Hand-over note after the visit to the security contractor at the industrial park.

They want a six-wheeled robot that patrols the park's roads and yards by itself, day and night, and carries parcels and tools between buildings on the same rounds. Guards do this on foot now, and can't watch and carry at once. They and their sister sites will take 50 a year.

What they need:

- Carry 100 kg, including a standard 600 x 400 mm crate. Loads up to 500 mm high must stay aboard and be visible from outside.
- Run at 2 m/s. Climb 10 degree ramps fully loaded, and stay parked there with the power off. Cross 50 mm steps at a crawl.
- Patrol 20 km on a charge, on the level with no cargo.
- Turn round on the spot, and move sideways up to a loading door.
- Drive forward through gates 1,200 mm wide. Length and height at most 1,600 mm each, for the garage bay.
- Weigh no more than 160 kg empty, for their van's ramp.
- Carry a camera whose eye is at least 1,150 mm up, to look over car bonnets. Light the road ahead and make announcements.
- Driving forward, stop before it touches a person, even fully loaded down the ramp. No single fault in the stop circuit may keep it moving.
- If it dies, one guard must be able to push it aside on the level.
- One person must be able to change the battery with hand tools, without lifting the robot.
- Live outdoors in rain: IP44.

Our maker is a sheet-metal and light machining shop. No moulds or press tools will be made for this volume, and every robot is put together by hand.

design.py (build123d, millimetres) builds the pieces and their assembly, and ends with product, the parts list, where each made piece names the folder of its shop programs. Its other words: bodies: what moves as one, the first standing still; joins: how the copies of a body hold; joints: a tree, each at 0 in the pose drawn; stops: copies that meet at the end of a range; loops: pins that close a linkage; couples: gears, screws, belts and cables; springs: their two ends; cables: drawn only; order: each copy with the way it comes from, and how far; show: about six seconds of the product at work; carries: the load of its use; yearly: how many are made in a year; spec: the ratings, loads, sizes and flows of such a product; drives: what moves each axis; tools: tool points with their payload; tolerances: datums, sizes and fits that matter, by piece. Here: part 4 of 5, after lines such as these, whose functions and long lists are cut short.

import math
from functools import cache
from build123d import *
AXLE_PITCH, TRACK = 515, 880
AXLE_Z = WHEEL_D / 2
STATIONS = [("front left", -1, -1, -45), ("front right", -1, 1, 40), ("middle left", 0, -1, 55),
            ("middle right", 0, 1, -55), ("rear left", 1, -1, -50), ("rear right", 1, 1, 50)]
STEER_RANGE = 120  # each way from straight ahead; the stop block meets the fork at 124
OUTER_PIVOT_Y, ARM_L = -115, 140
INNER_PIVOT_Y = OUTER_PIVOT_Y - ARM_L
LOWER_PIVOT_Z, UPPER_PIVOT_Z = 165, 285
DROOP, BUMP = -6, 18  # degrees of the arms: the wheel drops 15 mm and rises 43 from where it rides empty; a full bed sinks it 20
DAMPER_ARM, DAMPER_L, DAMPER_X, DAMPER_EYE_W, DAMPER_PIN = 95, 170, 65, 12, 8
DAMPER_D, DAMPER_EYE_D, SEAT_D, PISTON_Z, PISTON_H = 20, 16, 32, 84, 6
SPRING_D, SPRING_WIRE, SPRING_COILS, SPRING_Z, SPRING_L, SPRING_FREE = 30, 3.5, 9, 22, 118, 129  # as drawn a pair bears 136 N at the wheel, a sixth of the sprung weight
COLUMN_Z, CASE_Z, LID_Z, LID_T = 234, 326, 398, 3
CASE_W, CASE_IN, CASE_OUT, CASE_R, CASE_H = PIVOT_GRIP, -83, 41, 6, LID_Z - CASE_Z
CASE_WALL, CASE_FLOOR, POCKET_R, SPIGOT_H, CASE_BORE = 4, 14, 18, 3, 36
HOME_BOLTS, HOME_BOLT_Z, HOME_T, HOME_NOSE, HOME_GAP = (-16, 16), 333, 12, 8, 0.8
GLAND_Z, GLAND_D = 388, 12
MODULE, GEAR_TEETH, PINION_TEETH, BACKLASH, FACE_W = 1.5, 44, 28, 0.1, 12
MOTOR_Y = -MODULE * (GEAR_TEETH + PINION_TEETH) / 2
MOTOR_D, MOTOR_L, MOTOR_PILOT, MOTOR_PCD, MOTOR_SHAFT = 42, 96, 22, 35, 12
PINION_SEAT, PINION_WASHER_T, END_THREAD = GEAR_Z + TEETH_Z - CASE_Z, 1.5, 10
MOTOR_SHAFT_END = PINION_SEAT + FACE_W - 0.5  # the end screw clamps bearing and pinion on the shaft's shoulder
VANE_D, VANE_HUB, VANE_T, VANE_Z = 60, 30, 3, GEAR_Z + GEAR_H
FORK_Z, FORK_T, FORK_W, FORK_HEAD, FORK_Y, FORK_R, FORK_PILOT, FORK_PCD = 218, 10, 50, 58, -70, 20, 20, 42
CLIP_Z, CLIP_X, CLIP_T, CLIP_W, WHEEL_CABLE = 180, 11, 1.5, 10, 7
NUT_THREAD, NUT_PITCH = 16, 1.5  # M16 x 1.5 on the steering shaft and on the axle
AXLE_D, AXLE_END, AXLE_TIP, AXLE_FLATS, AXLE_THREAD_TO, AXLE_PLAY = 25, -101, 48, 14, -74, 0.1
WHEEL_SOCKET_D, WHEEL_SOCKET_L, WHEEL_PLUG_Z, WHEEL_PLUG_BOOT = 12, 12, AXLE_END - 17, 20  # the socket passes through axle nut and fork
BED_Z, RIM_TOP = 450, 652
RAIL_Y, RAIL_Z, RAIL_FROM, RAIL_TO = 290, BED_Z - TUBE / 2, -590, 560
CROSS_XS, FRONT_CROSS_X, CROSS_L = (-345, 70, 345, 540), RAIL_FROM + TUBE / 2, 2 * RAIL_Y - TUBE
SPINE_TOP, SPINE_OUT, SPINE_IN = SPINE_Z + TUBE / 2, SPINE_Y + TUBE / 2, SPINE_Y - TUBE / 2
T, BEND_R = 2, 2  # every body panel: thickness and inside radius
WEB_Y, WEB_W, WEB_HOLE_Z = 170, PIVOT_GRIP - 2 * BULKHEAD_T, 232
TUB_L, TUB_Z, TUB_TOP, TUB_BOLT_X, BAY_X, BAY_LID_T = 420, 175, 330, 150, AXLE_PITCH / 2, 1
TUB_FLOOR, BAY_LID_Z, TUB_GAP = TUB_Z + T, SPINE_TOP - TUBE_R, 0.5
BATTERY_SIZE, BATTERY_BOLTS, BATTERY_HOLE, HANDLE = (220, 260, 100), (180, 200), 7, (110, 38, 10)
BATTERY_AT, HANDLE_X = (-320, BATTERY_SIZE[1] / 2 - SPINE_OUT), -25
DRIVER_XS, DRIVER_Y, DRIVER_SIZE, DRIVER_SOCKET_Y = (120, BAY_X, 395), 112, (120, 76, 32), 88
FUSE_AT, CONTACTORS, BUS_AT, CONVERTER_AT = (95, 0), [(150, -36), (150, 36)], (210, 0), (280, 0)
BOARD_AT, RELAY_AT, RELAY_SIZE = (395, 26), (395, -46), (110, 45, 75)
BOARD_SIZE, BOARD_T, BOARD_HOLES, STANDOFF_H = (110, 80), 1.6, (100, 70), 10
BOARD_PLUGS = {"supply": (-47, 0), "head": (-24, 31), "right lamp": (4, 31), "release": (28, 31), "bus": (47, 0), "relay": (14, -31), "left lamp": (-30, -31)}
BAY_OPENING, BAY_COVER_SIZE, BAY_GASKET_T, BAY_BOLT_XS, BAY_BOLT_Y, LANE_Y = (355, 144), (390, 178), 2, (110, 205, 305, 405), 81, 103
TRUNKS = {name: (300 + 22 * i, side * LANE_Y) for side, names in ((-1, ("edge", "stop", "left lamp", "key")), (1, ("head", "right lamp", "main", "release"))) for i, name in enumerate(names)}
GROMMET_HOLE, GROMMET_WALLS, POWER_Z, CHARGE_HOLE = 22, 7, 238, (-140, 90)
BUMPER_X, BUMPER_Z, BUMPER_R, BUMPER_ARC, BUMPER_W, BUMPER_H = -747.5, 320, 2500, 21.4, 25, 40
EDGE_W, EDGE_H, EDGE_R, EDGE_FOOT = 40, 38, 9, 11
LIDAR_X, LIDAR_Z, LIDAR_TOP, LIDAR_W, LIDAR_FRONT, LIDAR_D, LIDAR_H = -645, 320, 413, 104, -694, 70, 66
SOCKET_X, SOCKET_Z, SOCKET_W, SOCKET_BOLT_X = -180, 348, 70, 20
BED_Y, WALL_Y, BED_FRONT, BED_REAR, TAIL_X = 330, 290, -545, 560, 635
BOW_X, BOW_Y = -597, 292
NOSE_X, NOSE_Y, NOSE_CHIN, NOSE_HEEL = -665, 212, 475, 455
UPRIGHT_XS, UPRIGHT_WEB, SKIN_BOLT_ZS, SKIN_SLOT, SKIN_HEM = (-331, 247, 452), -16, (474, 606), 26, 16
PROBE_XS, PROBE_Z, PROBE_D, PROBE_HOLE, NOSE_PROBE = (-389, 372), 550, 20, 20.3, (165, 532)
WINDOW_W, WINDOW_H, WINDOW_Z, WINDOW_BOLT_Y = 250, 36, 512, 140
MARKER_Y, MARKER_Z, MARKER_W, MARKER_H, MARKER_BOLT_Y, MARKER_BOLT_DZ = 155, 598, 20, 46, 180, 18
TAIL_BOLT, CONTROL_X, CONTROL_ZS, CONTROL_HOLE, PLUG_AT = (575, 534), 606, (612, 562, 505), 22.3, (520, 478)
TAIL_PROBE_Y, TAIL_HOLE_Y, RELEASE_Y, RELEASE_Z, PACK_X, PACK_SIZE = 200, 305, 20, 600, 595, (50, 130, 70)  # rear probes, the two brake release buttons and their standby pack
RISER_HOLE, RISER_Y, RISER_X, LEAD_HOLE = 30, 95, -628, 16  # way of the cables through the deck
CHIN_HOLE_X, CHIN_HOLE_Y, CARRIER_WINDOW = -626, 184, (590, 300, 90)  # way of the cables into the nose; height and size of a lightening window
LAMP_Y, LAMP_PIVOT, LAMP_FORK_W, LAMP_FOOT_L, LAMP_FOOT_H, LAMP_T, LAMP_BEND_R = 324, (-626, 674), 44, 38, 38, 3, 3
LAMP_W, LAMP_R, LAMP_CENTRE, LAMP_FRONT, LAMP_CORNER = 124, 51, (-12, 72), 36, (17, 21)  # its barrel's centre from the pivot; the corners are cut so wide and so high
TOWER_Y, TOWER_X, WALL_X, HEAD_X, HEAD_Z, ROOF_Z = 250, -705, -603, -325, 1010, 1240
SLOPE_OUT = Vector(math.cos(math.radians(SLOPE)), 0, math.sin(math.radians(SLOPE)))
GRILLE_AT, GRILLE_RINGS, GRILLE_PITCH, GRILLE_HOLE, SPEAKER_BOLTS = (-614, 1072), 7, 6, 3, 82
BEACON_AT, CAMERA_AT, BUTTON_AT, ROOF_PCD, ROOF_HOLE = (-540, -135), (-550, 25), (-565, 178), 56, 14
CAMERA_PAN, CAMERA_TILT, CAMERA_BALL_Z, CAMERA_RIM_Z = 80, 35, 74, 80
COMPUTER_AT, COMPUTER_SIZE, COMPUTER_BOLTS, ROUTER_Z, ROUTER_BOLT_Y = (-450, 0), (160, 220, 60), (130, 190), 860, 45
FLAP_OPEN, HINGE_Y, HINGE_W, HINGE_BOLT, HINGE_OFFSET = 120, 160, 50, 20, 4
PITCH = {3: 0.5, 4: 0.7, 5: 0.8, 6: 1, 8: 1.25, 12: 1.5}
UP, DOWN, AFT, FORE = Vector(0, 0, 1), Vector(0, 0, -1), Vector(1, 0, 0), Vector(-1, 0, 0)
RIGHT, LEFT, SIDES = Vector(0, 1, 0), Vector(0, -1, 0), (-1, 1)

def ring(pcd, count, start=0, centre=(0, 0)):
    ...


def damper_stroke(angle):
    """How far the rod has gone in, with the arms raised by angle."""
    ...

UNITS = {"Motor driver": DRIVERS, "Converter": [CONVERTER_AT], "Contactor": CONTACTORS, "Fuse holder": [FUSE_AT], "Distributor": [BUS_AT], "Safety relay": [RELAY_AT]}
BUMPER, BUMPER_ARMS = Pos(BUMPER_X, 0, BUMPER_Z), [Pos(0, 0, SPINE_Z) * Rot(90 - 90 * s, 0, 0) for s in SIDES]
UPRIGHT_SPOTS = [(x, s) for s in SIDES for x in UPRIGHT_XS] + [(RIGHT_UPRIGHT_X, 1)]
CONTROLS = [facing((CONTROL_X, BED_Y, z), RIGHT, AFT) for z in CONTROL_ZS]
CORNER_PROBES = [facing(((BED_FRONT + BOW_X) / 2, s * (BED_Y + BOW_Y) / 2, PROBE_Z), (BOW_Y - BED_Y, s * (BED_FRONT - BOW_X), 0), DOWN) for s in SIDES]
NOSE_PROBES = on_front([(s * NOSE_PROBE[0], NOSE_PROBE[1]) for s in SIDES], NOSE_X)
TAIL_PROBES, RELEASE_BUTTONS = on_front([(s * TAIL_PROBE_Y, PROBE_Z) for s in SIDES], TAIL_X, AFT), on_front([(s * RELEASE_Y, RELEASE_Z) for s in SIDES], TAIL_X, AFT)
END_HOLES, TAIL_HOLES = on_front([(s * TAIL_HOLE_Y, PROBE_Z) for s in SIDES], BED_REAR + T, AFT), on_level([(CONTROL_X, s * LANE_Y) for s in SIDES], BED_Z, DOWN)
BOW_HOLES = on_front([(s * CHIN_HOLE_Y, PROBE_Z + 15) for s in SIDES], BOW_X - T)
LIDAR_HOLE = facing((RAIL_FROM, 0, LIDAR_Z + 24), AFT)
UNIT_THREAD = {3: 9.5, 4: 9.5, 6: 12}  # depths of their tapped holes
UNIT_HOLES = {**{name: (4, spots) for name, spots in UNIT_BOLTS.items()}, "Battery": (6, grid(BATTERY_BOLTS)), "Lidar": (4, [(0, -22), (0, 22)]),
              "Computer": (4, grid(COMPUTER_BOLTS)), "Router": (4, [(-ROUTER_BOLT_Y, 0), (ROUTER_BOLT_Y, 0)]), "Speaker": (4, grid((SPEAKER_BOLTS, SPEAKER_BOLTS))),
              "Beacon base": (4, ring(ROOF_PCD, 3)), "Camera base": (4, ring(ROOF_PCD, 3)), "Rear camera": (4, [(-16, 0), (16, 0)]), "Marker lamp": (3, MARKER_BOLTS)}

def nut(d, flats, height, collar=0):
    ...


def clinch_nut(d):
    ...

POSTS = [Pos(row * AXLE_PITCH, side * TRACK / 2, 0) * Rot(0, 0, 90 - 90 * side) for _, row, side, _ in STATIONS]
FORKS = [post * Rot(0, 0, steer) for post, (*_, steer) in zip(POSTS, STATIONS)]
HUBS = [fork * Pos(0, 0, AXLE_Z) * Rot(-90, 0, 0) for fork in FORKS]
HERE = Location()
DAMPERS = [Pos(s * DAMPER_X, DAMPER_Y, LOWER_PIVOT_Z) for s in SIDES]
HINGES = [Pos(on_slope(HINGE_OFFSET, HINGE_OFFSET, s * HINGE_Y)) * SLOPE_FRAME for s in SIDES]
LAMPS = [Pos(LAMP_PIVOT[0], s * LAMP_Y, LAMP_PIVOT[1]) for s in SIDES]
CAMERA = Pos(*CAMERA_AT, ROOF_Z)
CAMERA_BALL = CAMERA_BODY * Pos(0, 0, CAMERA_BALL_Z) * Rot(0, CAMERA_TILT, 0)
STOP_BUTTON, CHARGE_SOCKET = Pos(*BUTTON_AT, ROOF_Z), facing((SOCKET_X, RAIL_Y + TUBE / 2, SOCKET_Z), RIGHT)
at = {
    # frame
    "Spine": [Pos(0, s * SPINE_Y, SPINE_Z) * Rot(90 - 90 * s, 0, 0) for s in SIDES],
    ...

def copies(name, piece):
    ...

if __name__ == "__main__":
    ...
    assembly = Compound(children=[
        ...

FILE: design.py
        *copies("Floor nut", clinch_nut(4)),  # Floor nut
        *copies("Tail nut", clinch_nut(4)),  # Tail nut
        *copies("Nose nut", clinch_nut(4)),  # Nose nut
        *copies("Window nut", clinch_nut(4)),  # Window nut
        *copies("Front nut", clinch_nut(4)),  # Front nut
        *copies("Roof nut", clinch_nut(4)),  # Roof nut
        *copies("Rim nut", clinch_nut(5)),  # Rim nut
        *copies("End nut", clinch_nut(5)),  # End nut
        *copies("Deck nut", clinch_nut(6)),  # Deck nut
        *copies("Side probe nut", nut(PROBE_D, 24, 4)),  # Side probe nut
        *copies("Corner probe nut", nut(PROBE_D, 24, 4)),  # Corner probe nut
        *copies("Nose probe nut", nut(PROBE_D, 24, 4)),  # Nose probe nut

        *copies("Tail probe nut", nut(PROBE_D, 24, 4)),  # Tail probe nut
        *copies("Satellite nut", nut(PROBE_D, 24, 4)),  # Satellite nut
        *copies("Socket nut", nut(22, 26, 5)),  # Socket nut
        *copies("Control nut", nut(22, 26, 5)),  # Control nut
        *copies("Button nut", nut(22, 26, 5)),  # Button nut
        *copies("Release nut", nut(22, 26, 5)),  # Release nut
    ])


# ================================================================ pieces
BLACK, WHITE, PLASTIC = "black paint", "white paint", "black plastic"
STEEL, SHEET, BILLET, EXTRUSION, SHAFTING = "mild steel S235", "aluminium 5052-H32", "aluminium 6061-T6", "aluminium 6063-T6", "steel C45"
STRONG_STEEL, PLATE, STAINLESS, ACETAL = "structural steel S355", "aluminium 7075-T6", "stainless steel 303", "acetal (POM)"


def made(material, finish, names, folder=None):
    return {n: {"folder": folder or n.lower().replace(" ", "_"), "material": material, "finish": finish} for n in names.split(", ")}


def standard(size, names, **more):
    return {n: {"bought": size, **more} for n in names.split(", ")}


def unit(what, names, material, finish, grams, threads=()):
    entries = standard(what, names, material=material, finish=finish, grams=grams)
    for name, entry in entries.items():
        d, spots = UNIT_HOLES.get(name, (0, []))
        listed = [*threads, *(thread(False, d, PITCH[d], (x, y, 0), (x, y, UNIT_THREAD[d])) for x, y in spots)]
        if listed:
            entry["threads"] = listed
    return entries


def thread(male, d, pitch, start, end):
    start, end = [p if isinstance(p, tuple) else (0, 0, p) for p in (start, end)]
    return {"male": male, "d": d, "pitch": pitch, "from": list(start), "to": list(end)}


DAMPER, GEAR_MOTOR = "shock absorber 180 mm, 40 mm stroke, with preload ring, rebound cushion and bump rubber of 90 Shore A", "planetary gear motor 42 mm, 48 V 50 W brushless, 113:1, with encoder, IP65"
HUB_WHEEL = ("8 inch hub servo motor 48 V 200 W, 9 N m, IP65, single-sided M16 axle, with 200 x 84 block-tread tyre, encoder, keyed plug "
             "and spring-applied 12 N m brake (24 V, 18 W to release, then 8 W)")
DOME, BEACON, FLOOD, HINGE = "dome camera with pan and tilt servo motors 24 V 6 W", "LED beacon 24 V 5 W", "LED floodlight 24 V 18 W", "torque hinge 50 mm, 2 N m"
BARREL, LEAF_BOLT = [thread(True, 22, 1, 0, -14)], HINGE_OFFSET + HINGE_BOLT
pieces = {
    **made(STEEL, BLACK, "Spine, Web, Battery lid, Drive lid, Riser, Cross member, Front member, Left rail, Right rail, Lamp bracket"),
    **made(STRONG_STEEL, BLACK, "Bulkhead, Fork, Stop block, Bumper arm"), **made(STRONG_STEEL, WHITE, "Socket bracket"),
    **made(STEEL, BLACK, "Upper damper bar"), **made(SHAFTING, "zinc steel", "Lower damper bar"), **made(STEEL, "zinc steel", "Home vane"),
    **made(BILLET, "black anodised", "Lower arm, Upper arm, Column, Gear case, Case lid"), **made(PLATE, "black anodised", "Cheek"),
    **made(SHAFTING, "black nickel", "Steering shaft"), **made(SHAFTING, "blackened steel", "Steering gear, Pinion"), **made("spring steel", BLACK, "Spring"),
    **made(STAINLESS, "stainless steel", "Inner sleeve, Outer sleeve"), **made(BILLET, "aluminium", "Pinion bridge, Bumper bar"),
    **made(SHEET, BLACK, "Battery tub, Drive tub, Hatch, Bay cover"), **made(ACETAL, PLASTIC, "Runner"),
    **made(SHEET, WHITE, "Front cover, Lidar bracket, Lidar guard, Lidar hood, Bed tub, Floor hatch, Bed end, Bow, Deck, Lamp lug, Nose carrier, Nose, Tail, Left skin, Right skin, Upright"),
    **made(SHEET, WHITE, "Tower wall, Tower side, Post foot, Front panel, Roof, Flap"), **made(EXTRUSION, WHITE, "Tower post"),
    **made("ASA", "white plastic", "Aerial cover"), **made("FR4", "green", "Safety board"),
    **made("acrylic", "smoke grey clear", "Guard side, Guard end"), **made("acrylic", "dark grey plastic", "Guard side foot, Guard end foot"),
    # drives
    # a hub wheel weighs 4.7 kg: the stator and the 1 kg brake count with its axle, the magnets and bearings with its shell
    **unit(HUB_WHEEL, "Axle", SHAFTING, BLACK, 2250,
           [thread(True, NUT_THREAD, NUT_PITCH, AXLE_END, AXLE_THREAD_TO), thread(True, WHEEL_SOCKET_D, 1, AXLE_END - WHEEL_SOCKET_L, AXLE_END)]),
    **unit(HUB_WHEEL, "Hub shell", "aluminium A380", BLACK, 1450), **unit(HUB_WHEEL, "Tyre", "rubber NR", "black rubber", 1000),
    **unit(HUB_WHEEL, "Wheel plug", "PA6", PLASTIC, 12, [thread(False, WHEEL_SOCKET_D, 1, AXLE_END - 2, AXLE_END - WHEEL_SOCKET_L)]),
    **unit(GEAR_MOTOR, "Steering motor", STEEL, BLACK, 550, [thread(False, 4, PITCH[4], (x, y, 0), (x, y, -9)) for x, y in ring(MOTOR_PCD, 4, 45)]),
    **unit(GEAR_MOTOR, "Motor shaft", SHAFTING, "steel", 60, [thread(False, 4, PITCH[4], MOTOR_SHAFT_END, MOTOR_SHAFT_END - END_THREAD)]),
    **unit("washer 4.3 x 22 x 1.5", "Pinion washer", STEEL, "zinc steel", 4), **unit("P-clip for 7 mm", "Cable clip", "PA6", PLASTIC, 1),
    **unit(DAMPER, "Damper body", BILLET, BLACK, 70, [thread(True, DAMPER_D, 1, DAMPER_L - 16, DAMPER_L - 50)]), **unit(DAMPER, "Damper rod", SHAFTING, "chrome", 65),
    **unit(DAMPER, "Preload ring", BILLET, BLACK, 9, [thread(False, DAMPER_D, 1, 0, 7)]), **unit(DAMPER, "Bump rubber", "TPU", "black rubber", 4),
    **unit("wave spring 36.5 x 41.5, free height 2.5, 300 N at 1", "Head spring", "spring steel", "steel", 1),
    **standard("BEARING 6804", "Pinion bearing inner, Pinion bearing outer"), **standard("ISO2338 5x12", "Cheek dowel"),
    **standard("BEARING 6205", "Column bearing inner, Column bearing outer"), **standard("BEARING 6004", "Head bearing inner, Head bearing outer"),
    **unit("shaft seal 30 x 52 x 7 with dust lip", "Column seal", "rubber NBR", "black rubber", 14),
    **unit("parallel key DIN 6885 A 6 x 6 x 14", "Key", SHAFTING, "steel", 4),
    **unit("flanged fibre-filled polymer bush 12 x 14 x 12", "Lower bush, Upper bush", "PA6-GF30", PLASTIC, 1),
    **standard("ISO4762 M8x90", "Inner pivot, Outer pivot"),
    **unit("shoulder screw ISO 7379 8 x 12, M6", "Lower damper screw, Upper damper screw", "alloy steel 42CrMo4", "blackened steel", 12, [thread(True, 6, PITCH[6], -DAMPER_EYE_W, -DAMPER_EYE_W - 11)]),
    # electrics
    **unit("lithium battery 48 V 30 Ah 60 A, 13S, in a sealed IP65 case, with handle, protection board, thermistor, keyed plugs and a 15 A charging fuse", "Battery", BILLET, "blue paint", 9000),
    **unit("potted two-channel brushless servo driver 48 V, 15 A and 5 A, IP65, CAN, with a separate 24 V logic supply and the brake's cores looped through", "Motor driver", BILLET, BLACK, 300),
    **unit("potted DC converter 48 V to 24 V 15 A, IP67", "Converter", BILLET, "aluminium", 400),
    **unit("sealed DC contactor 48 V 100 A, 24 V coil with suppressor, mirror contact, precharge and terminal boots", "Contactor", "PBT-GF30 V0", PLASTIC, 250),
    **unit("two-channel safety controller 24 V, category 3, force-guided 6 A outputs, cross-short and contactor monitoring, manual reset", "Safety relay", "PA6 V0", "yellow plastic", 280),
    **unit("sealed NiMH standby pack 24 V 2 Ah, with its charger, thermistor and 3 A fuse", "Standby pack", "ABS V0", PLASTIC, 620),
    **unit("splash-proof two-way fuse holder with 58 V fuses of 80 A and 10 A", "Fuse holder", "PBT-GF30 V0", PLASTIC, 80), **unit("fanless computer 24 V 30 W with CAN, RS-485, amplifier and lamp outputs", "Computer", BILLET, BLACK, 1600),
    **unit("covered two-pole distribution block 125 A, with six 20 A fuses", "Distributor", "PBT-GF30 V0", "grey plastic", 180),
    **unit("4G router with satellite and inertial receiver 24 V 5 W", "Router", BILLET, "aluminium", 280), **unit("self-adhesive 4G aerial for metal faces", "Aerial", "ABS", PLASTIC, 70),
    **unit("active satellite aerial 70 mm, M20, IP67", "Satellite aerial", "ASA", "white plastic", 60, [thread(True, PROBE_D, 1, 0, -13)]),
    **unit("scanning lidar 24 V 3 W, with two zone outputs, zones of up to 4 m and an input that chooses between them", "Lidar", "PC", PLASTIC, 190), **unit("depth camera 5 V 3 W, USB", "Depth camera", "ABS", PLASTIC, 380),
    **unit("ultrasonic probe 24 V, RS-485, M20", "Side probe, Corner probe, Nose probe, Tail probe", "ABS", "white plastic", 18, [thread(True, PROBE_D, 1, 0, -10)]),
    **unit("panel nut M20 x 1", "Side probe nut, Corner probe nut, Nose probe nut, Tail probe nut, Satellite nut", "PA6", PLASTIC, 2, [thread(False, PROBE_D, 1, 0, 4)]),
    **unit("inductive proximity switch 5 V, 2 mm range", "Home switch", "PBT-GF30", PLASTIC, 30), **unit("LED marker lamp 24 V 1 W", "Marker lamp", "PC", PLASTIC, 25),
    **unit("LED light bar 24 V 6 W, smoked lens", "Light bar", "PC", PLASTIC, 160), **unit("weatherproof speaker 8 ohm 15 W", "Speaker", "ABS", "light grey plastic", 240),
    **unit(FLOOD, "Floodlight", "aluminium A380", BLACK, 480), **unit(FLOOD, "Floodlight lens", "PC", "chrome", 15),
    **unit(BEACON, "Beacon base", "ABS", "#eadcc0 plastic", 260), **unit(BEACON, "Beacon lens", "PC", "#e0101c plastic", 160),
    **unit(DOME, "Camera base", "ASA", "dark grey plastic", 120), **unit(DOME, "Camera body", "ASA", "white plastic", 220),
    **unit(DOME, "Camera ball", "ASA", "white plastic", 170), **unit(DOME, "Camera window", "PC", PLASTIC, 4), **unit("wide-angle rear camera 5 V 1 W, USB, 100 degrees upright, on a tilting foot", "Rear camera", "ABS", PLASTIC, 80),
    **unit("mushroom stop button 22 mm, two opening contacts", "Stop button", "PA6 V0", "#b01818 plastic", 60, BARREL),
    **unit("LED indicator 22 mm 24 V", "Indicator", "PC", "#f04030 plastic", 20, BARREL), **unit("key switch 22 mm 24 V: off, run, and a third position with spring return", "Key switch", "zinc", "chrome", 50, BARREL),
    **unit("rotary switch 22 mm 60 V 10 A", "Main switch", "PA6 V0", PLASTIC, 55, BARREL), **unit("charging socket 22 mm 60 V 10 A", "Charge socket", "PA6 V0", PLASTIC, 35, BARREL),
    **unit("flush push button 22 mm 24 V 4 A, change-over, spring return, IP65", "Release button", "PA6 V0", "yellow plastic", 30, BARREL),
    **unit("hollow rubber contact edge 40 x 38 with T foot and sealed ends, closing contact with 8.2 k end resistor", "Bumper edge", "rubber EPDM", "black rubber", 800),
    # fittings
    **unit(HINGE, "Roof leaf", "zinc", BLACK, 45, [thread(False, 4, PITCH[4], (-HINGE_OFFSET, s * HINGE_W / 4, LEAF_BOLT), (1, s * HINGE_W / 4, LEAF_BOLT)) for s in SIDES]),
    **unit(HINGE, "Flap leaf", "zinc", BLACK, 40, [thread(False, 4, PITCH[4], (-LEAF_BOLT, s * HINGE_W / 4, HINGE_OFFSET), (-LEAF_BOLT, s * HINGE_W / 4, -1)) for s in SIDES]),
    **unit("cable gland M12 x 1.5 for 7 mm", "Gland", "PA6", PLASTIC, 4, [thread(True, GLAND_D, PITCH[12], 0, -CASE_WALL)]),
    **unit("membrane grommet for a 22 mm hole", "Lid grommet, Tub grommet, Web grommet, Tail grommet", "rubber EPDM", "black rubber", 2), **unit("blanking plug 14 mm", "Blanking plug", "rubber EPDM", "black rubber", 2),
    **unit("membrane grommet for a 16 mm hole", "Trunk grommet, Lidar grommet, Upright grommet, Bow grommet, End grommet", "rubber EPDM", "black rubber", 1), **unit("membrane grommet for a 30 mm hole", "Deck grommet, Chin grommet", "rubber EPDM", "black rubber", 3),
    **unit("ribbed plug for 40 x 40 x 1.5 tube", "Tube plug", "LDPE", PLASTIC, 6), **unit("ribbed plug for 40 x 40 x 1.2 tube", "Rail plug", "LDPE", PLASTIC, 6),
    **unit("flush rivet nut M6", "Rivet nut", STEEL, "zinc steel", 4, [thread(False, 6, PITCH[6], 0, -14)]),
    **unit("flanged spacer sleeve 5.3 x 8 x 8.1, flange 18", "Guard spacer", "stainless steel 304", "stainless steel", 4),
    **unit("self-adhesive EPDM sponge tape 17 x 3", "Bay gasket", "foam", "black rubber", 8), **unit("self-adhesive EPDM sponge strip 11 x 6", "Flap seal", "foam", "black rubber", 7),
    **unit("self-adhesive filter strip, IP54", "Vent filter", "foam", "black rubber", 2),
    **unit("panel nut M22 x 1", "Socket nut, Control nut, Button nut, Release nut", "PA6", PLASTIC, 2, [thread(False, 22, 1, 0, 5)]),
    **standard("ISO4035 M16x1.5", "Shaft nut"), **standard("ISO10511 M16x1.5", "Axle nut"),
    **standard("ISO7040 M8", "Inner pivot nut, Outer pivot nut"), **standard("ISO7040 M6", "Lamp pivot nut"),
    **standard("CLINCH M4", "Hatch nut, Lidar guard nut, Skin nut, Tail nut, Nose nut, Window nut, Front nut, Roof nut, Bay nut, Floor nut"), **standard("CLINCH M5", "Rim nut, End nut"), **standard("CLINCH M6", "Deck nut"),
    **standard("STANDOFF M3x10", "Standoff"), **standard("TAPPING 4.2x13", "Aerial screw, Runner screw"), **standard("ISO4762 M4x8", "Skin screw"),
    **standard("ISO4762 M4x10", "Speaker screw"), **standard("ISO4762 M4x16", "Motor screw"), **standard("ISO4762 M4x20", "Home screw"),
    **standard("ISO4762 M5x16", "Bridge screw"), **standard("ISO4762 M5x20", "Case screw"), **standard("ISO4762 M6x55", "Lamp pivot"), **standard("ISO7380 M3x6", "Board screw, Cover screw"), **standard("ISO7380 M3x8", "Marker screw"),
    **standard("ISO7380 M4x8", "Lidar guard screw, Floor screw, Tail screw, Nose screw, Front screw, Roof screw, Computer screw, Router screw"),
    **standard("ISO7380 M4x6", "Roof hinge screw, Flap hinge screw"), **standard("ISO7380 M4x8", "Hatch screw", finish="blackened steel"),
    **standard("ISO7380 M4x10", "Window screw, Unit screw, Lidar screw, Roof unit screw, Bay screw, Pack screw"), **standard("ISO7380 M4x16", "Pinion screw"),
    **standard("ISO7380 M4x10", "Lid screw, Clip screw", finish="blackened steel"),
    **standard("ISO7380 M5x12", "Carrier screw"), **standard("ISO7380 M5x16", "Stop screw"), **standard("ISO7380 M5x20", "Guard screw"),
    **standard("ISO7380 M6x12", "Tower screw"), **standard("ISO7380 M6x25", "Lamp screw"), **standard("ISO7380 M6x16", "Lidar bracket screw, Bed screw"),
    **standard("ISO7380 M6x16", "Cheek screw, Tub screw, Socket screw, Bumper screw", finish="blackened steel"), **standard("ISO7380 M6x20", "Fork screw, Foot screw, Battery screw"),
}


# ================================================================ bodies, joins and joints
def named(names, k=None):
    """All copies of these pieces, or those at station k."""
    found = []
    for name in names.split(", "):
        count = len(at[name]) if k is None else len(at[name]) // len(STATIONS)
        found += [f"{name}-{count * (k or 0) + i + 1}" for i in range(count)]
    return found


def place_of(copy):
    name, _, number = copy.rpartition("-")
    return at[name][int(number) - 1]


def point(frame, *xyz):
    return [round(v, 4) for v in (frame * Pos(*xyz)).position]


def way(frame, direction):
    return [round(v, 6) for v in (frame * Pos(direction)).position - frame.position]


def joined(first, second, how):
    """Copy by copy; if there are fewer of the second, each takes its share of the first."""
    return [[a, second[i * len(second) // len(first)], how] for i, a in enumerate(first)]


def join(first, second, how):
    return joined(named(first), named(second), how)


def nearest(copy, names, axis):
    """The copy of these pieces that stands nearest along an axis."""
    return min(named(names), key=lambda other: abs((place_of(other).position - place_of(copy).position).dot(axis)))


def host_of_rivet_nut(copy):
    x, _, z = place_of(copy).position
    if z < SPINE_TOP:
        return nearest(copy, "Spine", RIGHT)
    return "Right rail-1" if z < RAIL_Z - 1 else "Front member-1" if x < FRONT_CROSS_X else nearest(copy, "Cross member", AFT)


CROSSES = named("Front member, Cross member")
joins = [
    # the frame is MIG welded; bed and tower are TIG welded, uprights and nose carrier spot welded
    *[[a, b, "weld"] for a in named("Bulkhead, Battery lid, Drive lid") for b in named("Spine")],
    *[[r, nearest(r, "Spine", RIGHT), "weld"] for r in named("Riser, Web")], *joined(named("Riser"), CROSSES[:4], "weld"),
    *[[a, b, "weld"] for a in CROSSES for b in named("Left rail, Right rail")],
    *[[bar, f"Bulkhead-{k // 2 * 2 + i}", "weld"] for name in ("Upper damper bar", "Web") for k, bar in enumerate(named(name)) for i in (1, 2)],
    *join("Bumper edge", "Bumper bar", "press"),
    *[[n, host_of_rivet_nut(n), "crimp"] for n in named("Rivet nut")],
    *[[plug, host, "press"] for plug, host in zip(named("Tube plug, Rail plug"), 2 * named("Spine") + 2 * named("Left rail, Right rail"))],
    *[[g, nearest(g, "Battery lid, Drive lid", AFT), "press"] for g in named("Lid grommet, Trunk grommet")], *join("Tub grommet", "Battery tub, Drive tub", "press"),
    *join("Web grommet", "Web", "press"),
    *join("Upright, Bed end, Bow, Deck", "Bed tub", "weld"), *join("Deck, Nose carrier", "Bow", "weld"), *join("Nose carrier", "Deck", "weld"),
    *[[a, b, "weld"] for a in named("Lamp lug") for b in named("Bow, Deck, Bed tub")],  # dressed flush on top
    *join("Tower side, Tower post", "Tower wall", "weld"), *join("Post foot", "Tower post", "weld"),
    # self-clinching nuts and standoffs are pressed until the sheet flows into their groove, which is not drawn
    *join("Hatch nut", "Battery tub", "press"), *join("Bay nut", "Drive lid", "press"), *join("Standoff", "Drive tub", "press"), *join("Lidar guard nut", "Lidar bracket", "press"),
    *join("Skin nut", "Upright", "press"), *join("Tail nut, End nut", "Bed end", "press"), *join("Nose nut", "Nose carrier", "press"), *join("Window nut", "Bow", "press"),
    *joined(named("Deck nut")[:2], named("Lamp lug"), "press"), *joined(named("Deck nut")[2:], named("Deck"), "press"),
    *join("Rim nut, Floor nut", "Bed tub", "press"), *join("Front nut", "Front panel", "press"), *join("Roof nut", "Tower side", "press"),
    *join("Blanking plug", "Right skin", "press"), *join("Lidar grommet", "Lidar bracket", "press"), *join("Upright grommet", "Upright", "press"),
    *join("Bow grommet", "Bow", "press"), *join("Deck grommet", "Deck", "press"), *join("Chin grommet", "Nose", "press"), *join("End grommet, Tail grommet", "Bed end", "press"),
    *join("Light bar, Aerial", "Front panel", "glue"), *join("Bay gasket", "Bay cover", "glue"), *join("Flap seal", "Flap", "glue"), *join("Vent filter", "Tower wall", "glue"),
    # the guard is solvent cemented
    *join("Guard side foot", "Guard side", "glue"), *join("Guard side, Guard end foot", "Guard end", "glue"),
    # stations
    *join("Lower bush", "Lower arm", "press"), *join("Upper bush", "Upper arm", "press"), *join("Lower damper bar", "Lower arm", "glue"),
    *join("Column bearing outer", "Column", "press"), *join("Column seal", "Column", "press"), *join("Cheek dowel", "Column", "press"),
    *join("Column bearing inner", "Steering shaft", "press"), *join("Pinion bearing inner", "Pinion", "press"), *join("Bump rubber", "Damper rod", "press"),
]

STATION_BODIES = {
    "lower arm": "Lower arm, Lower bush, Lower damper bar, Lower damper screw",
    "upper arm": "Upper arm, Upper bush",
    "post": "Column, Gear case, Case lid, Cheek, Cheek screw, Case screw, Lid screw, Column bearing outer, Head bearing outer, Column seal, Steering motor, Motor screw, "
            "Home switch, Home screw, Gland, Stop block, Stop screw, Outer pivot, Outer pivot nut, Outer sleeve, Cheek dowel, Head spring, "
            "Pinion bridge, Bridge screw, Pinion bearing outer",
    "pinion": "Motor shaft, Pinion, Pinion washer, Pinion screw, Pinion bearing inner",
    "fork": "Steering shaft, Fork, Fork screw, Key, Steering gear, Home vane, Shaft nut, Column bearing inner, Head bearing inner, Axle, Axle nut, "
            "Cable clip, Clip screw, Wheel plug",
    "wheel": "Hub shell, Tyre",
}
bodies = {"chassis": named("Spine"), "flap": named("Flap, Flap seal, Flap leaf, Flap hinge screw"), "camera body": named("Camera body"), "camera ball": named("Camera ball, Camera window")}
joints, loops, couples, stops, springs, drives = [], [], [], [], [], []


def hinge(name, on, moves, frame, origin, axis, **more):
    joints.append({"name": name, "type": "hinge", "on": on, "moves": moves, "at": point(frame, *origin), "axis": way(frame, axis), **more})


for k, (s, _, side, steer) in enumerate(STATIONS):
    post, n = POSTS[k], k + 1
    bodies.update({f"{s} {body}": named(names, k) for body, names in STATION_BODIES.items()})
    # the wheel droops below the level floor where it crosses a hollow
    hinge(f"{s} suspension", "chassis", f"{s} lower arm", post, (0, INNER_PIVOT_Y, LOWER_PIVOT_Z), AFT, range=[DROOP, BUMP], holds_by="load")
    hinge(f"{s} upper pivot", "chassis", f"{s} upper arm", post, (0, INNER_PIVOT_Y, UPPER_PIVOT_Z), AFT)
    hinge(f"{s} post pivot", f"{s} lower arm", f"{s} post", post, (0, OUTER_PIVOT_Y, LOWER_PIVOT_Z), AFT)
    loops.append({"between": [f"{s} upper arm", f"{s} post"], "at": point(post, 0, OUTER_PIVOT_Y, UPPER_PIVOT_Z), "axis": way(post, AFT)})
    for i, damper in enumerate(DAMPERS):
        d, frame, m = f"{s} damper {i + 1}", post * damper, 2 * k + i + 1
        bodies.update({d: [f"Damper body-{m}", f"Preload ring-{m}", f"Spring-{m}"], f"{d} rod": [f"Damper rod-{m}", f"Bump rubber-{m}"]})
        hinge(f"{d} eye", "chassis", d, frame, (0, 0, DAMPER_L), AFT)
        joints.append({"name": f"{d} stroke", "type": "slide", "on": d, "moves": f"{d} rod", "at": point(frame, 0, 0, PISTON_Z), "axis": [0, 0, 1],
                       "range": [round(damper_stroke(end), 2) for end in (DROOP, BUMP)], "holds_by": "load"})
        loops.append({"between": [f"{d} rod", f"{s} lower arm"], "at": point(frame, 0, 0, 0), "axis": way(post, AFT)})
        springs.append({"copy": f"Spring-{m}", "from": [f"{d} rod", point(frame, 0, 0, SPRING_Z)], "to": [d, point(frame, 0, 0, SPRING_Z + SPRING_L)]})
    stops += [{"joint": f"{s} suspension", "at": end, "between": [f"Damper rod-{2 * n}", f"Damper body-{2 * n}"]} for end in (DROOP, BUMP)]
    # the controller's range; the stop block lies 4 degrees beyond each end
    hinge(f"{s} steering", f"{s} post", f"{s} fork", post, (0, 0, CASE_Z), UP, range=[-STEER_RANGE - steer, STEER_RANGE - steer])
    hinge(f"{s} pinion", f"{s} post", f"{s} pinion", post, (0, MOTOR_Y, CASE_Z), UP)
    couples.append({"follows": f"{s} pinion", "drive": f"{s} steering", "ratio": -GEAR_TEETH / PINION_TEETH, "between": [f"Pinion-{n}", f"Steering gear-{n}"]})
    hinge(f"{s} wheel", f"{s} fork", f"{s} wheel", HUBS[k], (0, 0, 0), DOWN * side)
    drives += [{"joint": f"{s} steering", "by": [f"Steering motor-{n}", f"Motor shaft-{n}"], "rated": 18, "peak": 30, "speed": 100},
               {"joint": f"{s} wheel", "by": [f"Axle-{n}", f"Hub shell-{n}"], "rated": 9, "peak": 20, "speed": 1140, "brake": True}]
hinge("flap", "chassis", "flap", HINGES[0], (0, 0, 0), LEFT, range=[0, FLAP_OPEN], holds_by=["Roof leaf-1", "Flap leaf-1"])
hinge("camera pan", "chassis", "camera body", CAMERA, (0, 0, 0), UP, range=[-175 - CAMERA_PAN, 175 - CAMERA_PAN])
hinge("camera tilt", "camera body", "camera ball", CAMERA_BALL, (0, 0, 0), RIGHT, range=[-CAMERA_TILT, 90 - CAMERA_TILT])
# both motors lie inside the bought dome
drives += [{"joint": "camera pan", "by": ["Camera base-1", "Camera body-1"], "rated": 0.3, "peak": 0.5, "speed": 60},
           {"joint": "camera tilt", "by": ["Camera body-1", "Camera ball-1"], "rated": 0.2, "peak": 0.3, "speed": 40}]


# ================================================================ order of assembly
def put(names, direction=None, travel=0, k=None, frame=HERE, **more):
    """One step; the direction is given in frame."""
    step = {"put": names if isinstance(names, list) else [names] if names[0] == "@" else named(names, k), **more}
    return [{**step, "from": way(frame, direction), "travel": travel} if travel else step]


def fit(names, travel=40, k=None, sense=1):
    """Screws, nuts and the like come in along their own axes: one step for each direction."""
    steps = []
    for name in names.split(", "):
        by_way = {}
        for copy in named(name, k):
            by_way.setdefault(tuple(way(place_of(copy), UP * sense)), []).append(copy)
        steps += [{"put": found, "from": list(direction), "travel": travel} for direction, found in by_way.items()]
    return steps


def path(names, moves, k=None, frame=HERE):
    return put(names, k=k, path=[way(frame, Vector(m)) for m in moves])


def from_sides(names, travel):
    return [step for copy, s in zip(named(names), SIDES) for step in put([copy], RIGHT * s, travel)]


def group(name, *steps):
    return [{"group": name, "steps": [step for some in steps for step in some]}]


def station_steps(k):
    s, post, hub = STATIONS[k][0], dict(k=k, frame=POSTS[k]), dict(k=k, frame=HUBS[k])
    sleeves = named("Inner sleeve, Outer sleeve", k)
    steps = [
        *group(f"{s} pinion", put("Pinion", k=k), put("Pinion bearing inner, Pinion bearing outer", UP, 20, **post)),
        *group(f"{s} post", put("Column", k=k), put("Column bearing inner, Column bearing outer", DOWN, 50, **post), put("Column seal", DOWN, 30, **post),
               fit("Cheek dowel", 20, k), put("Gear case", UP, 30, **post), fit("Case screw", 100, k), put("Steering shaft", DOWN, 170, **post),
               put("Head spring", UP, 90, **post), put("Head bearing inner, Head bearing outer", UP, 90, **post),
               put("Steering motor, Motor shaft", DOWN, 160, **post), fit("Motor screw", 100, k), path("Key", [(8, 0, 0), (0, 0, 80)], k, FORKS[k]),
               put("Steering gear", UP, 80, **post), put(f"@{s} pinion", UP, 80, **post), put("Pinion bridge", UP, 60, **post), fit("Pinion washer, Pinion screw", 60, k),
               put("Home vane", UP, 60, **post), fit("Shaft nut", 60, k), fit("Bridge screw", 60, k),
               fit("Home switch, Home screw, Gland", 40, k), put("Case lid", UP, 20, **post), fit("Lid screw", 30, k),
               put("Fork", DOWN, 40, **post), fit("Fork screw", 150, k), fit("Stop block, Stop screw", 60, k),
               *[put([cheek], AFT * i, 90, frame=POSTS[k]) for cheek, i in zip(named("Cheek", k), SIDES)], fit("Cheek screw", 60, k),
               put("Axle, Hub shell, Tyre", UP, 260, **hub), fit("Axle nut", 60, k), put("Wheel plug", DOWN, 30, **hub), fit("Cable clip, Clip screw", 60, k)),
        *group(f"{s} lower arm", put("Lower arm", k=k), fit("Lower bush", 30, k), fit("Lower damper bar", 130, k), put(sleeves[0::2], FORE, 90, frame=POSTS[k])),
        *group(f"{s} upper arm", put("Upper arm", k=k), fit("Upper bush", 30, k), put(sleeves[1::2], FORE, 90, frame=POSTS[k])),
        *put(f"@{s} lower arm", RIGHT, 200, **post), *put(f"@{s} upper arm", RIGHT, 200, **post), *fit("Inner pivot", 110, k), *fit("Inner pivot nut", 30, k),
        *put(f"@{s} post", RIGHT, 120, **post), *fit("Outer pivot", 110, k), *fit("Outer pivot nut", 30, k)]
    for i, end in enumerate(SIDES):
        m = 2 * k + i + 1
        steps += group(f"{s} damper {i + 1}", put([f"Damper body-{m}", f"Damper rod-{m}", f"Bump rubber-{m}"]), put([f"Spring-{m}"], UP, 180), put([f"Preload ring-{m}"], UP, 60))
        steps += put(f"@{s} damper {i + 1}", AFT * end, 60, **post)
    return steps + fit("Lower damper screw, Upper damper screw", 40, k)


order = [
    *put("Spine"), *put("Bulkhead", DOWN, 80), *put("Web", DOWN, 160), *fit("Upper damper bar", 130),
    *group("drive lid", put("Drive lid"), fit("Bay nut", 15)), *put("Battery lid", UP, 40), *put("@drive lid", UP, 40), *put("Riser", UP, 40),
    *put("Front member, Cross member", UP, 40), *from_sides("Left rail, Right rail", 40), *fit("Rivet nut, Tube plug, Rail plug, Lid grommet, Trunk grommet, Web grommet", 30),
    *group("battery tub", put("Battery tub"), fit("Hatch nut", 20), put(["Tub grommet-1"], AFT, 20), put("Runner", UP, 180), fit("Runner screw")),
    *group("drive tub", put("Drive tub"), fit("Standoff", 20, sense=-1), put(["Tub grommet-2"], FORE, 20), put(", ".join(UNITS), UP, 180), fit("Unit screw"),
           put("Safety board", UP, 160), fit("Board screw", 160)),
    *put("@battery tub", DOWN, 200), *put("@drive tub", DOWN, 200), *fit("Tub screw"),
    *put("Front cover", FORE, 100), *fit("Cover screw", 90),
    *group("bumper", put("Bumper bar"), put("Bumper arm", AFT, 60), fit("Carrier screw"),
           put("Bumper edge", FORE, 60, turn={"at": point(BUMPER, BUMPER_R, 0, 0), "axis": [0, 0, 1], "angle": BUMPER_ARC + 1})),
    *put("@bumper", FORE, 100), *fit("Bumper screw"),
    *group("lidar", put("Lidar bracket"), fit("Lidar guard nut, Lidar grommet", 15), put("Lidar", UP, 140), fit("Lidar screw"), put("Lidar guard", FORE, 120), put("Lidar hood", FORE, 120), fit("Lidar guard screw")),
    *path("@lidar", [(-8, 0, 0), (0, 0, 150)]), *fit("Lidar bracket screw", 120),
    *group("socket", put("Socket bracket"), fit("Charge socket, Socket nut", 50)), *put("@socket", RIGHT, 80), *fit("Socket screw", 20),
    *[step for k in range(len(STATIONS)) for step in station_steps(k)],
    *[step for i, (_, s) in enumerate(UPRIGHT_SPOTS) for step in group(f"upright {i + 1}", put([f"Upright-{i + 1}"]), put(named("Skin nut")[2 * i:2 * i + 2], LEFT * s, 15))],
    *group("bed end", put("Bed end"), fit("Tail nut, End nut", 15)), *group("bow", put("Bow"), fit("Window nut", 15)),
    *group("nose carrier", put("Nose carrier"), fit("Nose nut", 15)), *group("deck", put("Deck"), put(named("Deck nut")[2:], DOWN, 15)),
    *[step for i in (1, 2) for step in group(f"lamp lug {i}", put([f"Lamp lug-{i}"]), put([f"Deck nut-{i}"], DOWN, 15))],
    *group("bed", put("Bed tub"), fit("Rim nut, Floor nut", 15), *[put(f"@upright {i + 1}", RIGHT * s, 60) for i, (_, s) in enumerate(UPRIGHT_SPOTS)],
           put("@bed end", AFT, 40), put("@bow", FORE, 60), put("@nose carrier", FORE, 40), put("@deck", UP, 220), *[put(f"@lamp lug {i}", UP, 40) for i in (1, 2)],
           put("Corner probe nut", DOWN, 130), fit("Corner probe")),
    *put("@bed", UP, 60), *fit("Bed screw", 220),
    *fit("Upright grommet, Bow grommet, End grommet, Tail grommet", 20), *put("Standby pack", AFT, 80), *fit("Pack screw"),
    *[step for i, skin in enumerate(("Left skin", "Right skin")) for step in group(
        skin.lower(), put(skin), put(named("Side probe")[2 * i:2 * i + 2], RIGHT * SIDES[i], 40), put(named("Side probe nut")[2 * i:2 * i + 2], LEFT * SIDES[i], 40))],
    *put("@left skin", LEFT, 150), *put("@right skin", RIGHT, 150), *fit("Skin screw, Blanking plug"),
    *group("tail", put("Tail"), fit("Indicator, Key switch, Main switch, Control nut, Release button, Release nut, Tail probe, Tail probe nut", 50)), *put("@tail", AFT, 100), *fit("Tail screw"),
    *put("Depth camera", FORE, 80), *fit("Window screw", 80),
    *group("nose", put("Nose"), put("Marker lamp", AFT, 80), fit("Marker screw, Nose probe, Nose probe nut, Chin grommet")), *put("@nose", FORE, 90), *fit("Nose screw"),
    *[step for i, s in enumerate(SIDES) for step in group(f"tower side {i + 1}", put([f"Tower side-{i + 1}"]), put(named("Roof nut")[3 * i:3 * i + 3], LEFT * s, 15))],
    *group("tower", put("Tower wall"), *[put(f"@tower side {i + 1}", RIGHT * s, 40) for i, s in enumerate(SIDES)], put("Tower post", DOWN, 40), put("Post foot", DOWN, 40),
           put("Computer", UP, 260), fit("Computer screw"), put("Router, Vent filter", FORE, 120), fit("Router screw"), fit("Speaker", 40), fit("Speaker screw")),
    *put("@tower", UP, 240), *fit("Tower screw", 620), *fit("Deck grommet", 30), *fit("Foot screw", 220),
    *group("front panel", put("Front panel"), fit("Front nut", 15), put("Light bar", AFT, 60), put("Aerial", FORE, 30), put("Aerial cover", FORE, 40), fit("Aerial screw", 60)),
    *put("@front panel", FORE, 120), *fit("Front screw"),
    *group("flap", put("Flap"), put("Flap seal", Vector(-1, 0, 1).normalized(), 30)),
    *group("roof", put("Roof"), put("Beacon base, Beacon lens", UP, 30), put("Camera base, Camera body, Camera ball, Camera window", UP, 40), fit("Rear camera, Roof unit screw, Stop button, Button nut, Satellite aerial, Satellite nut", 50),
           put("Roof leaf, Flap leaf", SLOPE_OUT, 50), fit("Roof hinge screw"), put("@flap", -SLOPE_OUT, 40), fit("Flap hinge screw", 25)),
    *path("@roof", [(0, 0, 6), (30, 0, 50), (300, 0, 0)]), *fit("Roof screw"),
    *put("Lamp bracket", UP, 40), *fit("Lamp screw", 60), *put("Floodlight, Floodlight lens", UP, 60), *fit("Lamp pivot", 90), *fit("Lamp pivot nut", 20),
    *group("guard", put("Guard end"), from_sides("Guard side", 30), put("Guard side foot", DOWN, 30), put("Guard end foot", DOWN, 30)),
    # every lead of the drive bay is plugged from above before it is closed
    *group("bay cover", put("Bay cover"), put("Bay gasket", DOWN, 20)), *path("@bay cover", [(0, 0, 5), (600, 0, 0)]), *fit("Bay screw", 340),
    *put("Floor hatch", UP, 220), *fit("Floor screw", 220),
    *put("@guard", AFT, 1250), *fit("Guard spacer", 30), *fit("Guard screw", 400),
    *put("Battery", RIGHT, 540), *fit("Battery screw, Hatch, Hatch screw"),
]

# Each wheel's lead is drawn through the steering shaft and out by the gland before fork and lid are set. Its cores lie loose in their sleeve,
# and take the steering's third of a turn each way over the 170 mm between slot and gland; the stop block keeps them from more.
# The drivers' plugs are crimped on afterwards. Their housings, and the ties that hold the cables to the frame, are not drawn
BEND = 3.1  # bend radius in diameters, where a corner doesn't give its own as a fourth number
UNIT_TOP, PLUG_TOP, BOARD_TOP = TUB_FLOOR + 32, TUB_FLOOR + DRIVER_SIZE[2] + 10, TUB_Z + STANDOFF_H + BOARD_T
COMPUTER_FRONT, COMPUTER_BACK, PORT_Z = COMPUTER_AT[0] - COMPUTER_SIZE[0] / 2, COMPUTER_AT[0] + COMPUTER_SIZE[0] / 2, HEAD_Z + 14
BATTERY_BACK, BATTERY_FACE = BATTERY_AT[0] + BATTERY_SIZE[0] / 2, BATTERY_AT[1] + BATTERY_SIZE[1] / 2
CONTROL_BACK, PROBE_BACK, RELAY_TOP = -34, -22, TUB_FLOOR + RELAY_SIZE[2]
LANE_Z, OVER_SCAN = 360, 402  # the motor leads run aft of the lidar's field; what passes through it lies over or under its slot
LAMP_LEAD_Y, LAMP_LEAD_DIP = 38, 52  # the lead leaves the barrel low at its back, near the outer cap
LIVE = "red plastic"


def leg(body, frame, *corners):
    return [(body, (frame * Pos(c[:3])).position, c[3:]) for c in map(tuple, corners)]


def fixed(*corners):
    return leg("chassis", HERE, *corners)


def back_of(frame, depth, straight):
    """The way out of the back of a unit that stands at frame."""
    return leg("chassis", frame, (0, 0, depth), (0, 0, depth - straight))


def cable(d, corners, finish="black rubber"):
    """From end to end by its corners, each of them rounded."""
    ways = [(b[1] - a[1]).normalized() for a, b in zip(corners, corners[1:])]
    through = [(*corners[0][:2], ways[0])]
    for (body, corner, radius), a, b in zip(corners[1:], ways, ways[1:]):
        turn, r = math.radians(a.get_angle(b)), radius[0] if radius else BEND * d
        if turn < 0.1:
            through.append((body, corner, b))
            continue
        inward, steps = (b - a * a.dot(b)).normalized(), math.ceil(turn / 0.8)
        start = corner - a * (r * math.tan(turn / 2))
        for t in (turn * i / steps for i in range(steps + 1)):
            through.append((body, start + a * (r * math.sin(t)) + inward * (r - r * math.cos(t)), a * math.cos(t) + inward * math.sin(t)))
    through.append((*corners[-1][:2], ways[-1]))
    return {"d": d, "finish": finish, "through": [[body, [round(v, 3) for v in p], [round(v, 4) for v in w]] for body, p, w in through]}


def jumper(d, start, end, z, *by, finish="black rubber"):
    """Up from one terminal, across at height z, and down on another."""
    return cable(d, fixed(start, *[(*p[:2], z) for p in (start, *by, end)], end), finish)


def board_plug(name):
    return BOARD_AT[0] + BOARD_PLUGS[name][0], BOARD_AT[1] + BOARD_PLUGS[name][1], BOARD_TOP + 7


def relay_plug(x):
    return RELAY_AT[0] + x, RELAY_AT[1], RELAY_TOP


def trunk(name, plug, low, z, x, dy=0):
    """Up from a plug, across the drive bay at height low, up through its grommet, and along the spine at height z to x."""
    u, y = TRUNKS[name][0], TRUNKS[name][1] + dy
    return fixed(plug, (*plug[:2], low), (u, y, low), (u, y, z), (x, y, z))


def to_driver(x, side, z):
    """Down through the lid, and in a slack bow to a driver's socket."""
    return fixed(*[(x, side * y, height) for y, height in ((LANE_Y, z), (LANE_Y, 300), (138, 268), (DRIVER_SOCKET_Y, 243), (DRIVER_SOCKET_Y, PLUG_TOP))])


def into_nose(side, x, dx, dy=0):
    """Out to the side at x, forward past the riser and over the lidar's field, and up through the nose's chin."""
    return fixed(*[(u, side * (CHIN_HOLE_Y + dy), w) for u, w in ((x, OVER_SCAN), (RISER_X + dx, OVER_SCAN), (RISER_X + dx, PROBE_Z - 35))])


def up_the_tower(side, dx, dy, z):
    """From the nose through deck and tower foot, and up the front wall to height z."""
    return fixed(*[(RISER_X + dx, side * (RISER_Y + dy), height) for height in (RIM_TOP - 30, z)])


def to_computer(side, dx, dy, level):
    z = PORT_Z + 11 * level
    return up_the_tower(side, dx, dy, z) + fixed((COMPUTER_FRONT, side * (RISER_Y + dy), z))


def from_roof(spot, z, y):
    """Down from a unit on the roof to the front of the computer."""
    return fixed((*spot, ROOF_Z), (*spot, ROOF_Z - 30), (COMPUTER_FRONT - 40, y, ROOF_Z - 130), (COMPUTER_FRONT - 40, y, z), (COMPUTER_FRONT, y, z))

def station_cables(k):
    """The leads of the wheel, the steering motor and the home switch."""
    s, row, side, _ = STATIONS[k]
    post, fork, x, axle_x = POSTS[k], FORKS[k], DRIVER_XS[row + 1], row * AXLE_PITCH
    leg_y, top_z, motor_y, home_y, over = FORK_Y - FORK_T - 4.5, FORK_Z + 4.5, MOTOR_Y - MOTOR_D / 2, CASE_OUT + HOME_T / 2, LID_Z + LID_T + 3.5
    entry, lane_y, rise_y, z, apart = axle_x + side * 105, side * (220 - 10 * abs(row)), side * (LANE_Y - 15 * (row == 0)), LANE_Z + 12 * (row == 0), math.copysign(3.5, x - axle_x)
    lane = [(entry, lane_y, LANE_Z)] + [(x + apart, lane_y, LANE_Z)] * (abs(x - entry) > 60)
    turning = leg(f"{s} fork", fork, *[(0, WHEEL_PLUG_Z, AXLE_Z + h) for h in (WHEEL_PLUG_BOOT, 33)], (0, leg_y, AXLE_Z + 58), (0, leg_y, top_z), (0, 2, top_z), (0, 0, 280))
    standing = (leg(f"{s} post", post, (0, 0, GLAND_Z), (105, 0, GLAND_Z, 32), (105, -70, 305, 40)) + leg("chassis", post, (105, -150, LANE_Z, 45))
                + fixed(*lane) + to_driver(x + apart, side, LANE_Z))
    steering = (leg(f"{s} post", post, (0, motor_y, 242), (0, -120, 242, 40)) + leg("chassis", post, (0, -180, 205, 50), (0, -235, WEB_HOLE_Z, 50))
                + fixed((axle_x, rise_y, WEB_HOLE_Z), (axle_x, rise_y, z), ((x + axle_x) / 2, side * LANE_Y, z)) + to_driver(x - apart, side, z))
    home = leg(f"{s} post", post, (0, home_y, VANE_Z + VANE_T / 2 + 22), (0, home_y, over), (0, CASE_IN - 7, over), (0, CASE_IN - 7, 254), (0, motor_y, 254))
    return [cable(WHEEL_CABLE, turning + standing), cable(6, steering), cable(3, home)]


def side_cables(s):
    """What each side has: floodlight, marker lamp, speaker, a chain of five probes, and the supply of three drivers."""
    nose, corner, flank_y, hole = NOSE_PROBES[s > 0], CORNER_PROBES[s > 0], s * (BED_Y - T + WALL_Y) / 2, BOW_HOLES[s > 0].position
    lamp, end = "right lamp" if s > 0 else "left lamp", END_HOLES[s > 0].position
    flood = (trunk(lamp, board_plug(lamp), 304, OVER_SCAN, -420)
             + fixed((-420, s * 240, OVER_SCAN), (-612, s * 240, OVER_SCAN, 30), (-612, s * 290, 490, 150), (-578, s * (LAMP_Y + LAMP_LEAD_Y), 655, 70))
             + leg("chassis", LAMPS[s > 0] * Pos(LAMP_CENTRE[0], s * LAMP_LEAD_Y, LAMP_CENTRE[1]) * Rot(0, LAMP_LEAD_DIP, 0), (LAMP_R, 0, 0)))
    marker = fixed(*[(x, s * y, MARKER_Z) for x, y in ((NOSE_X + T + 14, MARKER_Y), (RISER_X - 8, MARKER_Y), (RISER_X - 8, RISER_Y + 4))]) + to_computer(s, -8, 4, 4)[1:]
    speaker = fixed((GRILLE_AT[0], s * (TOWER_Y - T - 44), GRILLE_AT[1] + 12), (GRILLE_AT[0], s * 72, GRILLE_AT[1] + 12), (-570, s * 72, PORT_Z), (COMPUTER_FRONT, s * 72, PORT_Z))
    return [cable(6, flood), cable(3, marker), cable(4, speaker),
            cable(3, back_of(nose * Pos(-5 * s, 0, 0), PROBE_BACK, 12) + fixed((RISER_X - 8, s * (RISER_Y - 4), PROBE_Z)) + to_computer(s, -8, -4, 3)[1:]),
            cable(3, back_of(nose * Pos(5 * s, 0, 0), PROBE_BACK, 6) + fixed((BOW_X - 9, *tuple(hole)[1:]), (BOW_X + 20, *tuple(hole)[1:])) + back_of(corner * Pos(-4, 0, 0), PROBE_BACK, 10)[::-1]),
            cable(3, leg("chassis", corner, (0, -s * PROBE_D / 2, -14)) + fixed((BED_FRONT + 4, flank_y, PROBE_Z), (PROBE_XS[0] - PROBE_D / 2, flank_y, PROBE_Z))),
            cable(3, fixed((PROBE_XS[0] + PROBE_D / 2, flank_y, PROBE_Z), (PROBE_XS[1] - PROBE_D / 2, flank_y, PROBE_Z))),
            cable(3, fixed((PROBE_XS[1] + PROBE_D / 2, flank_y, PROBE_Z), (UPRIGHT_XS[2] + 30, flank_y, PROBE_Z), (end.X - 30, end.Y, PROBE_Z), (end.X + 18, end.Y, PROBE_Z))
                  + back_of(TAIL_PROBES[s > 0], PROBE_BACK, TAIL_X + PROBE_BACK - end.X - 18)[::-1]),
            *[jumper(7, (BUS_AT[0] + 14 * (i - 1), s * (32, 48, 32)[i], UNIT_TOP), (x - 45 * (i > 1) + 45 * (i < 2), s * DRIVER_SOCKET_Y, PLUG_TOP), 262 + 10 * i) for i, x in enumerate(DRIVER_XS)]]


def bus_cables():
    """CAN, logic supply and brake supply, from the safety board round the six drivers."""
    plugs = [(x + 45 * (i > 1) - 45 * (i < 2), s * DRIVER_SOCKET_Y) for s in (1, -1) for i, x in list(enumerate(DRIVER_XS))[::-s]]
    links = [jumper(4, board_plug("bus"), (plugs[0][0], plugs[0][1] - 6, PLUG_TOP), 240)]
    for (xa, ya), (xb, yb) in zip(plugs, plugs[1:]):
        by = [((xa + xb) / 2, ya * 1.6)] if ya == yb else []
        links.append(jumper(4, (xa, ya * 1.06, PLUG_TOP), (xb, yb * 0.94, PLUG_TOP), 233 if by else 290, *by))
    return links


def from_battery(shift):
    """From the plug behind the hatch, round the battery's corner to the middle of the tub; the two leads lie side by side."""
    plug, y, x = BATTERY_BACK - 25 + shift, BATTERY_FACE + 34 - shift, BATTERY_BACK + 45 - shift
    return fixed(*[(*p, POWER_Z) for p in ((plug, BATTERY_FACE), (plug, y), (x, y), (x, -shift))])


def to_main_switch(plug, shift):
    """From a terminal in the drive bay, back to the tail and up through its floor; the two leads lie side by side."""
    lane = trunk("main", plug, 292, OVER_SCAN, CONTROL_X - 3, shift)
    return lane + fixed(*[(CONTROL_X - 3, y, CONTROL_ZS[2] - shift) for y in (LANE_Y + shift, BED_Y + CONTROL_BACK)])


FUSE_TOP, STUD_TOP, TAIL_Z, CHARGE_Z, PACK_TOP = TUB_FLOOR + 28, TUB_FLOOR + 58, 388, 265, BED_Z + T + PACK_SIZE[2]
ROUTER_X, LIDAR_LEAD_Z = WALL_X - T - 15, LIDAR_HOLE.position.Z
(COIL_X, COIL_Y), EDGE_X, ARM_Y = CONTACTORS[1], BUMPER_X - BUMPER_W / 2 - 8, 2 - SPINE_OUT
# Rails
#   48 V   battery, 60 A (80 A fuse) -> two contactors in series -> distributor -> six drivers, 20 A fuse each; 10 mm2 leads, then 2 x 2.5 mm2
#   48 V   battery (10 A fuse) -> main switch in the tail -> converter, 5.5 A; 1.5 mm2
#   48 V   charging socket, 10 A -> battery's 15 A charging fuse and protection board; 2 x 1.5 mm2
#   24 V   converter, 15 A -> safety board (15 A fuse) -> head 4 A (5 A fuse), each floodlight 0.75 A (1.5 A), brakes 2 A (3 A, slow),
#          the drivers' logic 0.9 A (1.5 A), safety relay and contactor coils 0.8 A (2 A), standby pack's charger 0.3 A (1 A)
#   24 V   standby pack (3 A fuse) -> two release buttons in series, which together change the brakes over from the safety relay to the pack, 2 A; nothing else
#   3.3 V  regulator on the safety board, 30 mA, for its own logic
#   5 V    from each driver's logic supply for its two encoders and the home switch, 0.1 A; from the computer's USB ports for two cameras, 0.8 A
# Loads and inputs
#   wheel motors     15 A peak, channel 1 of their driver, by the wheel plug; the 7 mm lead holds 3 x 1.5 mm2, five encoder cores and two brake cores
#   brakes           24 V 0.33 A (0.75 A for the first 0.2 s), from the safety relay over the bus cable, looped through the drivers;
#                    each holds 12 N m; a two-way suppressor on the safety board lets them drop at once
#   steering motors  5 A peak, channel 2; the 6 mm cable holds 3 x 0.75 mm2, the encoder's cores and those of the home switch
#   stop             the safety relay reads both contacts of the stop button, the bumper edge with its end resistor, the lidar's two zone outputs and the key;
#                    it drops both contactors and all brakes, reads back the mirror contacts, and lights the indicator. The drivers' logic stays on and keeps the angles
#   reset            after the stop button or a fault, only by the key's third position
#   lidar's zone     4 m at full speed, and 0.8 m at 0.25 m/s forward; each covers a full load running down 10 degrees, with 0.4 s of delay.
#                    The safety board chooses the zone, and mutes the lidar only for backing away and moving sideways at 0.25 m/s
#   backing off      after a touch the safety board may mute the edge for 3 s, in reverse at 0.25 m/s; nothing mutes the stop button. Reverse is held to 0.5 m/s
#   pushing          while both release buttons are held the brakes are off, with or without the battery, and about 50 N rolls the robot
#   CAN              ends at the last driver and at the computer, each with its 120 ohm switched in
#   computer         24 V and CAN by the head cable; it feeds and reads router, lidar, cameras, probes, beacon, light bar, markers and speakers
#   aerials          4G and satellite, each by its own lead to the router
cables = [
    *[c for k in range(len(STATIONS)) for c in station_cables(k)], *[c for s in SIDES for c in side_cables(s)], *bus_cables(),
    # battery, fuse, contactors, distributor, converter
    cable(7, from_battery(-3.6) + fixed((62, 3.6, POWER_Z), (FUSE_AT[0], 18, POWER_Z), (FUSE_AT[0], 18, FUSE_TOP)), LIVE),
    jumper(7, (FUSE_AT[0] - 6, -24, FUSE_TOP), (COIL_X - 11, -COIL_Y, STUD_TOP), 262, finish=LIVE),
    jumper(7, (COIL_X + 11, -COIL_Y, STUD_TOP), (COIL_X - 11, COIL_Y, STUD_TOP), 262, finish=LIVE),
    jumper(7, (COIL_X + 11, COIL_Y, STUD_TOP), (BUS_AT[0], 12, UNIT_TOP), 262, finish=LIVE),
    cable(7, from_battery(3.6) + fixed((68, -3.6, POWER_Z), (112, -3.6, 300), (BUS_AT[0], -12, 300), (BUS_AT[0], -12, UNIT_TOP))),
    jumper(3, (BUS_AT[0] + 14, 0, UNIT_TOP), (CONVERTER_AT[0] - 28, 0, UNIT_TOP), 222),
    jumper(6, (CONVERTER_AT[0] + 22, 26, UNIT_TOP), board_plug("supply"), 232),
    cable(6, back_of(CHARGE_SOCKET, CONTROL_BACK, 30) + fixed((SOCKET_X, 200, 380), (CHARGE_HOLE[0], 130, 380), (*CHARGE_HOLE, 380), (*CHARGE_HOLE, CHARGE_Z))
          + fixed(*[(BATTERY_BACK + x, BATTERY_FACE + y, CHARGE_Z) for x, y in ((20, 30), (-50, 30), (-50, 0))])),
    # safety relay: its link to the board, and the contactors' coils and mirror contacts
    jumper(6, board_plug("relay"), relay_plug(45), 274),
    cable(5, fixed(*[(x, y, 218) for x, y in ((RELAY_AT[0] - RELAY_SIZE[0] / 2, -62), (COIL_X + 36, -62), (COIL_X + 17, -COIL_Y - 12))])),
    cable(4, fixed((COIL_X, 21 - COIL_Y, 205), (COIL_X, COIL_Y - 21, 205))),
    # tail
    cable(3, to_main_switch((FUSE_AT[0], 35, FUSE_TOP), 2), LIVE), cable(3, to_main_switch((CONVERTER_AT[0] + 2, 0, UNIT_TOP), -2), LIVE),
    cable(5, trunk("key", relay_plug(15), 292, TAIL_Z, CONTROL_X) + fixed(*[(CONTROL_X, y, CONTROL_ZS[1] - 4) for y in (-LANE_Y, BED_Y + CONTROL_BACK)])),
    cable(3, back_of(CONTROLS[1] * Pos(0, -4, 0), CONTROL_BACK, 16) + back_of(CONTROLS[0], CONTROL_BACK, 16)[::-1]),
    cable(5, trunk("release", board_plug("release"), 304, TAIL_Z, CONTROL_X + 3) + fixed(*[(CONTROL_X + 3, y, PACK_TOP - 30) for y in (LANE_Y, PACK_SIZE[1] / 2)])),
    cable(4, fixed((PACK_X - 12, -RELEASE_Y - 5, PACK_TOP)) + back_of(RELEASE_BUTTONS[0] * Pos(-5, 0, 0), CONTROL_BACK, TAIL_X + CONTROL_BACK - PACK_X + 12)[::-1]),
    cable(3, back_of(RELEASE_BUTTONS[0] * Pos(4, 0, 0), CONTROL_BACK, 16) + back_of(RELEASE_BUTTONS[1], CONTROL_BACK, 16)[::-1]),
    # the bumper edge's lead lies on the spine and along the bumper's arm, under the lidar's field
    cable(3, trunk("edge", relay_plug(-48), 292, 381, -535, -2)
          + fixed(*[(x, y, SPINE_TOP + 2) for x, y in ((-570, -112), (-605, -112), (-640, ARM_Y), (BUMPER_X + 40, ARM_Y))])
          + fixed((BUMPER_X + 22, ARM_Y, 348), (EDGE_X, ARM_Y, 348), (EDGE_X, ARM_Y, BUMPER_Z + EDGE_H / 2))),
    # lidar, and the ways up the tower
    cable(3, trunk("edge", relay_plug(-38), 298, 381, -470, 2) + fixed((-500, -2.4, 366), *[(x, -2.4, LIDAR_LEAD_Z) for x in (-560, LIDAR_X + LIDAR_D / 2)])),
    cable(4, fixed(*[(x, 2, LIDAR_LEAD_Z) for x in (LIDAR_X + LIDAR_D / 2, -560)], (-500, 2, 366), (-500, 70, OVER_SCAN)) + into_nose(1, -500, 7, -6) + to_computer(1, 8, 0, 0)),
    cable(8, trunk("head", board_plug("head"), 303, 389, -470) + into_nose(1, -470, 0) + to_computer(1, 0, 0, 1)),
    cable(5, trunk("stop", relay_plug(-20), 292, 391, -470) + into_nose(-1, -470, 0) + up_the_tower(-1, 0, 0, 1130) + fixed((*BUTTON_AT, 1150), (*BUTTON_AT, ROOF_Z + CONTROL_BACK))),
    cable(4, fixed((RISER_X + 8, 1 - RISER_Y, WINDOW_Z + WINDOW_H / 2 - 0.5)) + to_computer(-1, 8, -1, 0)[1:]),
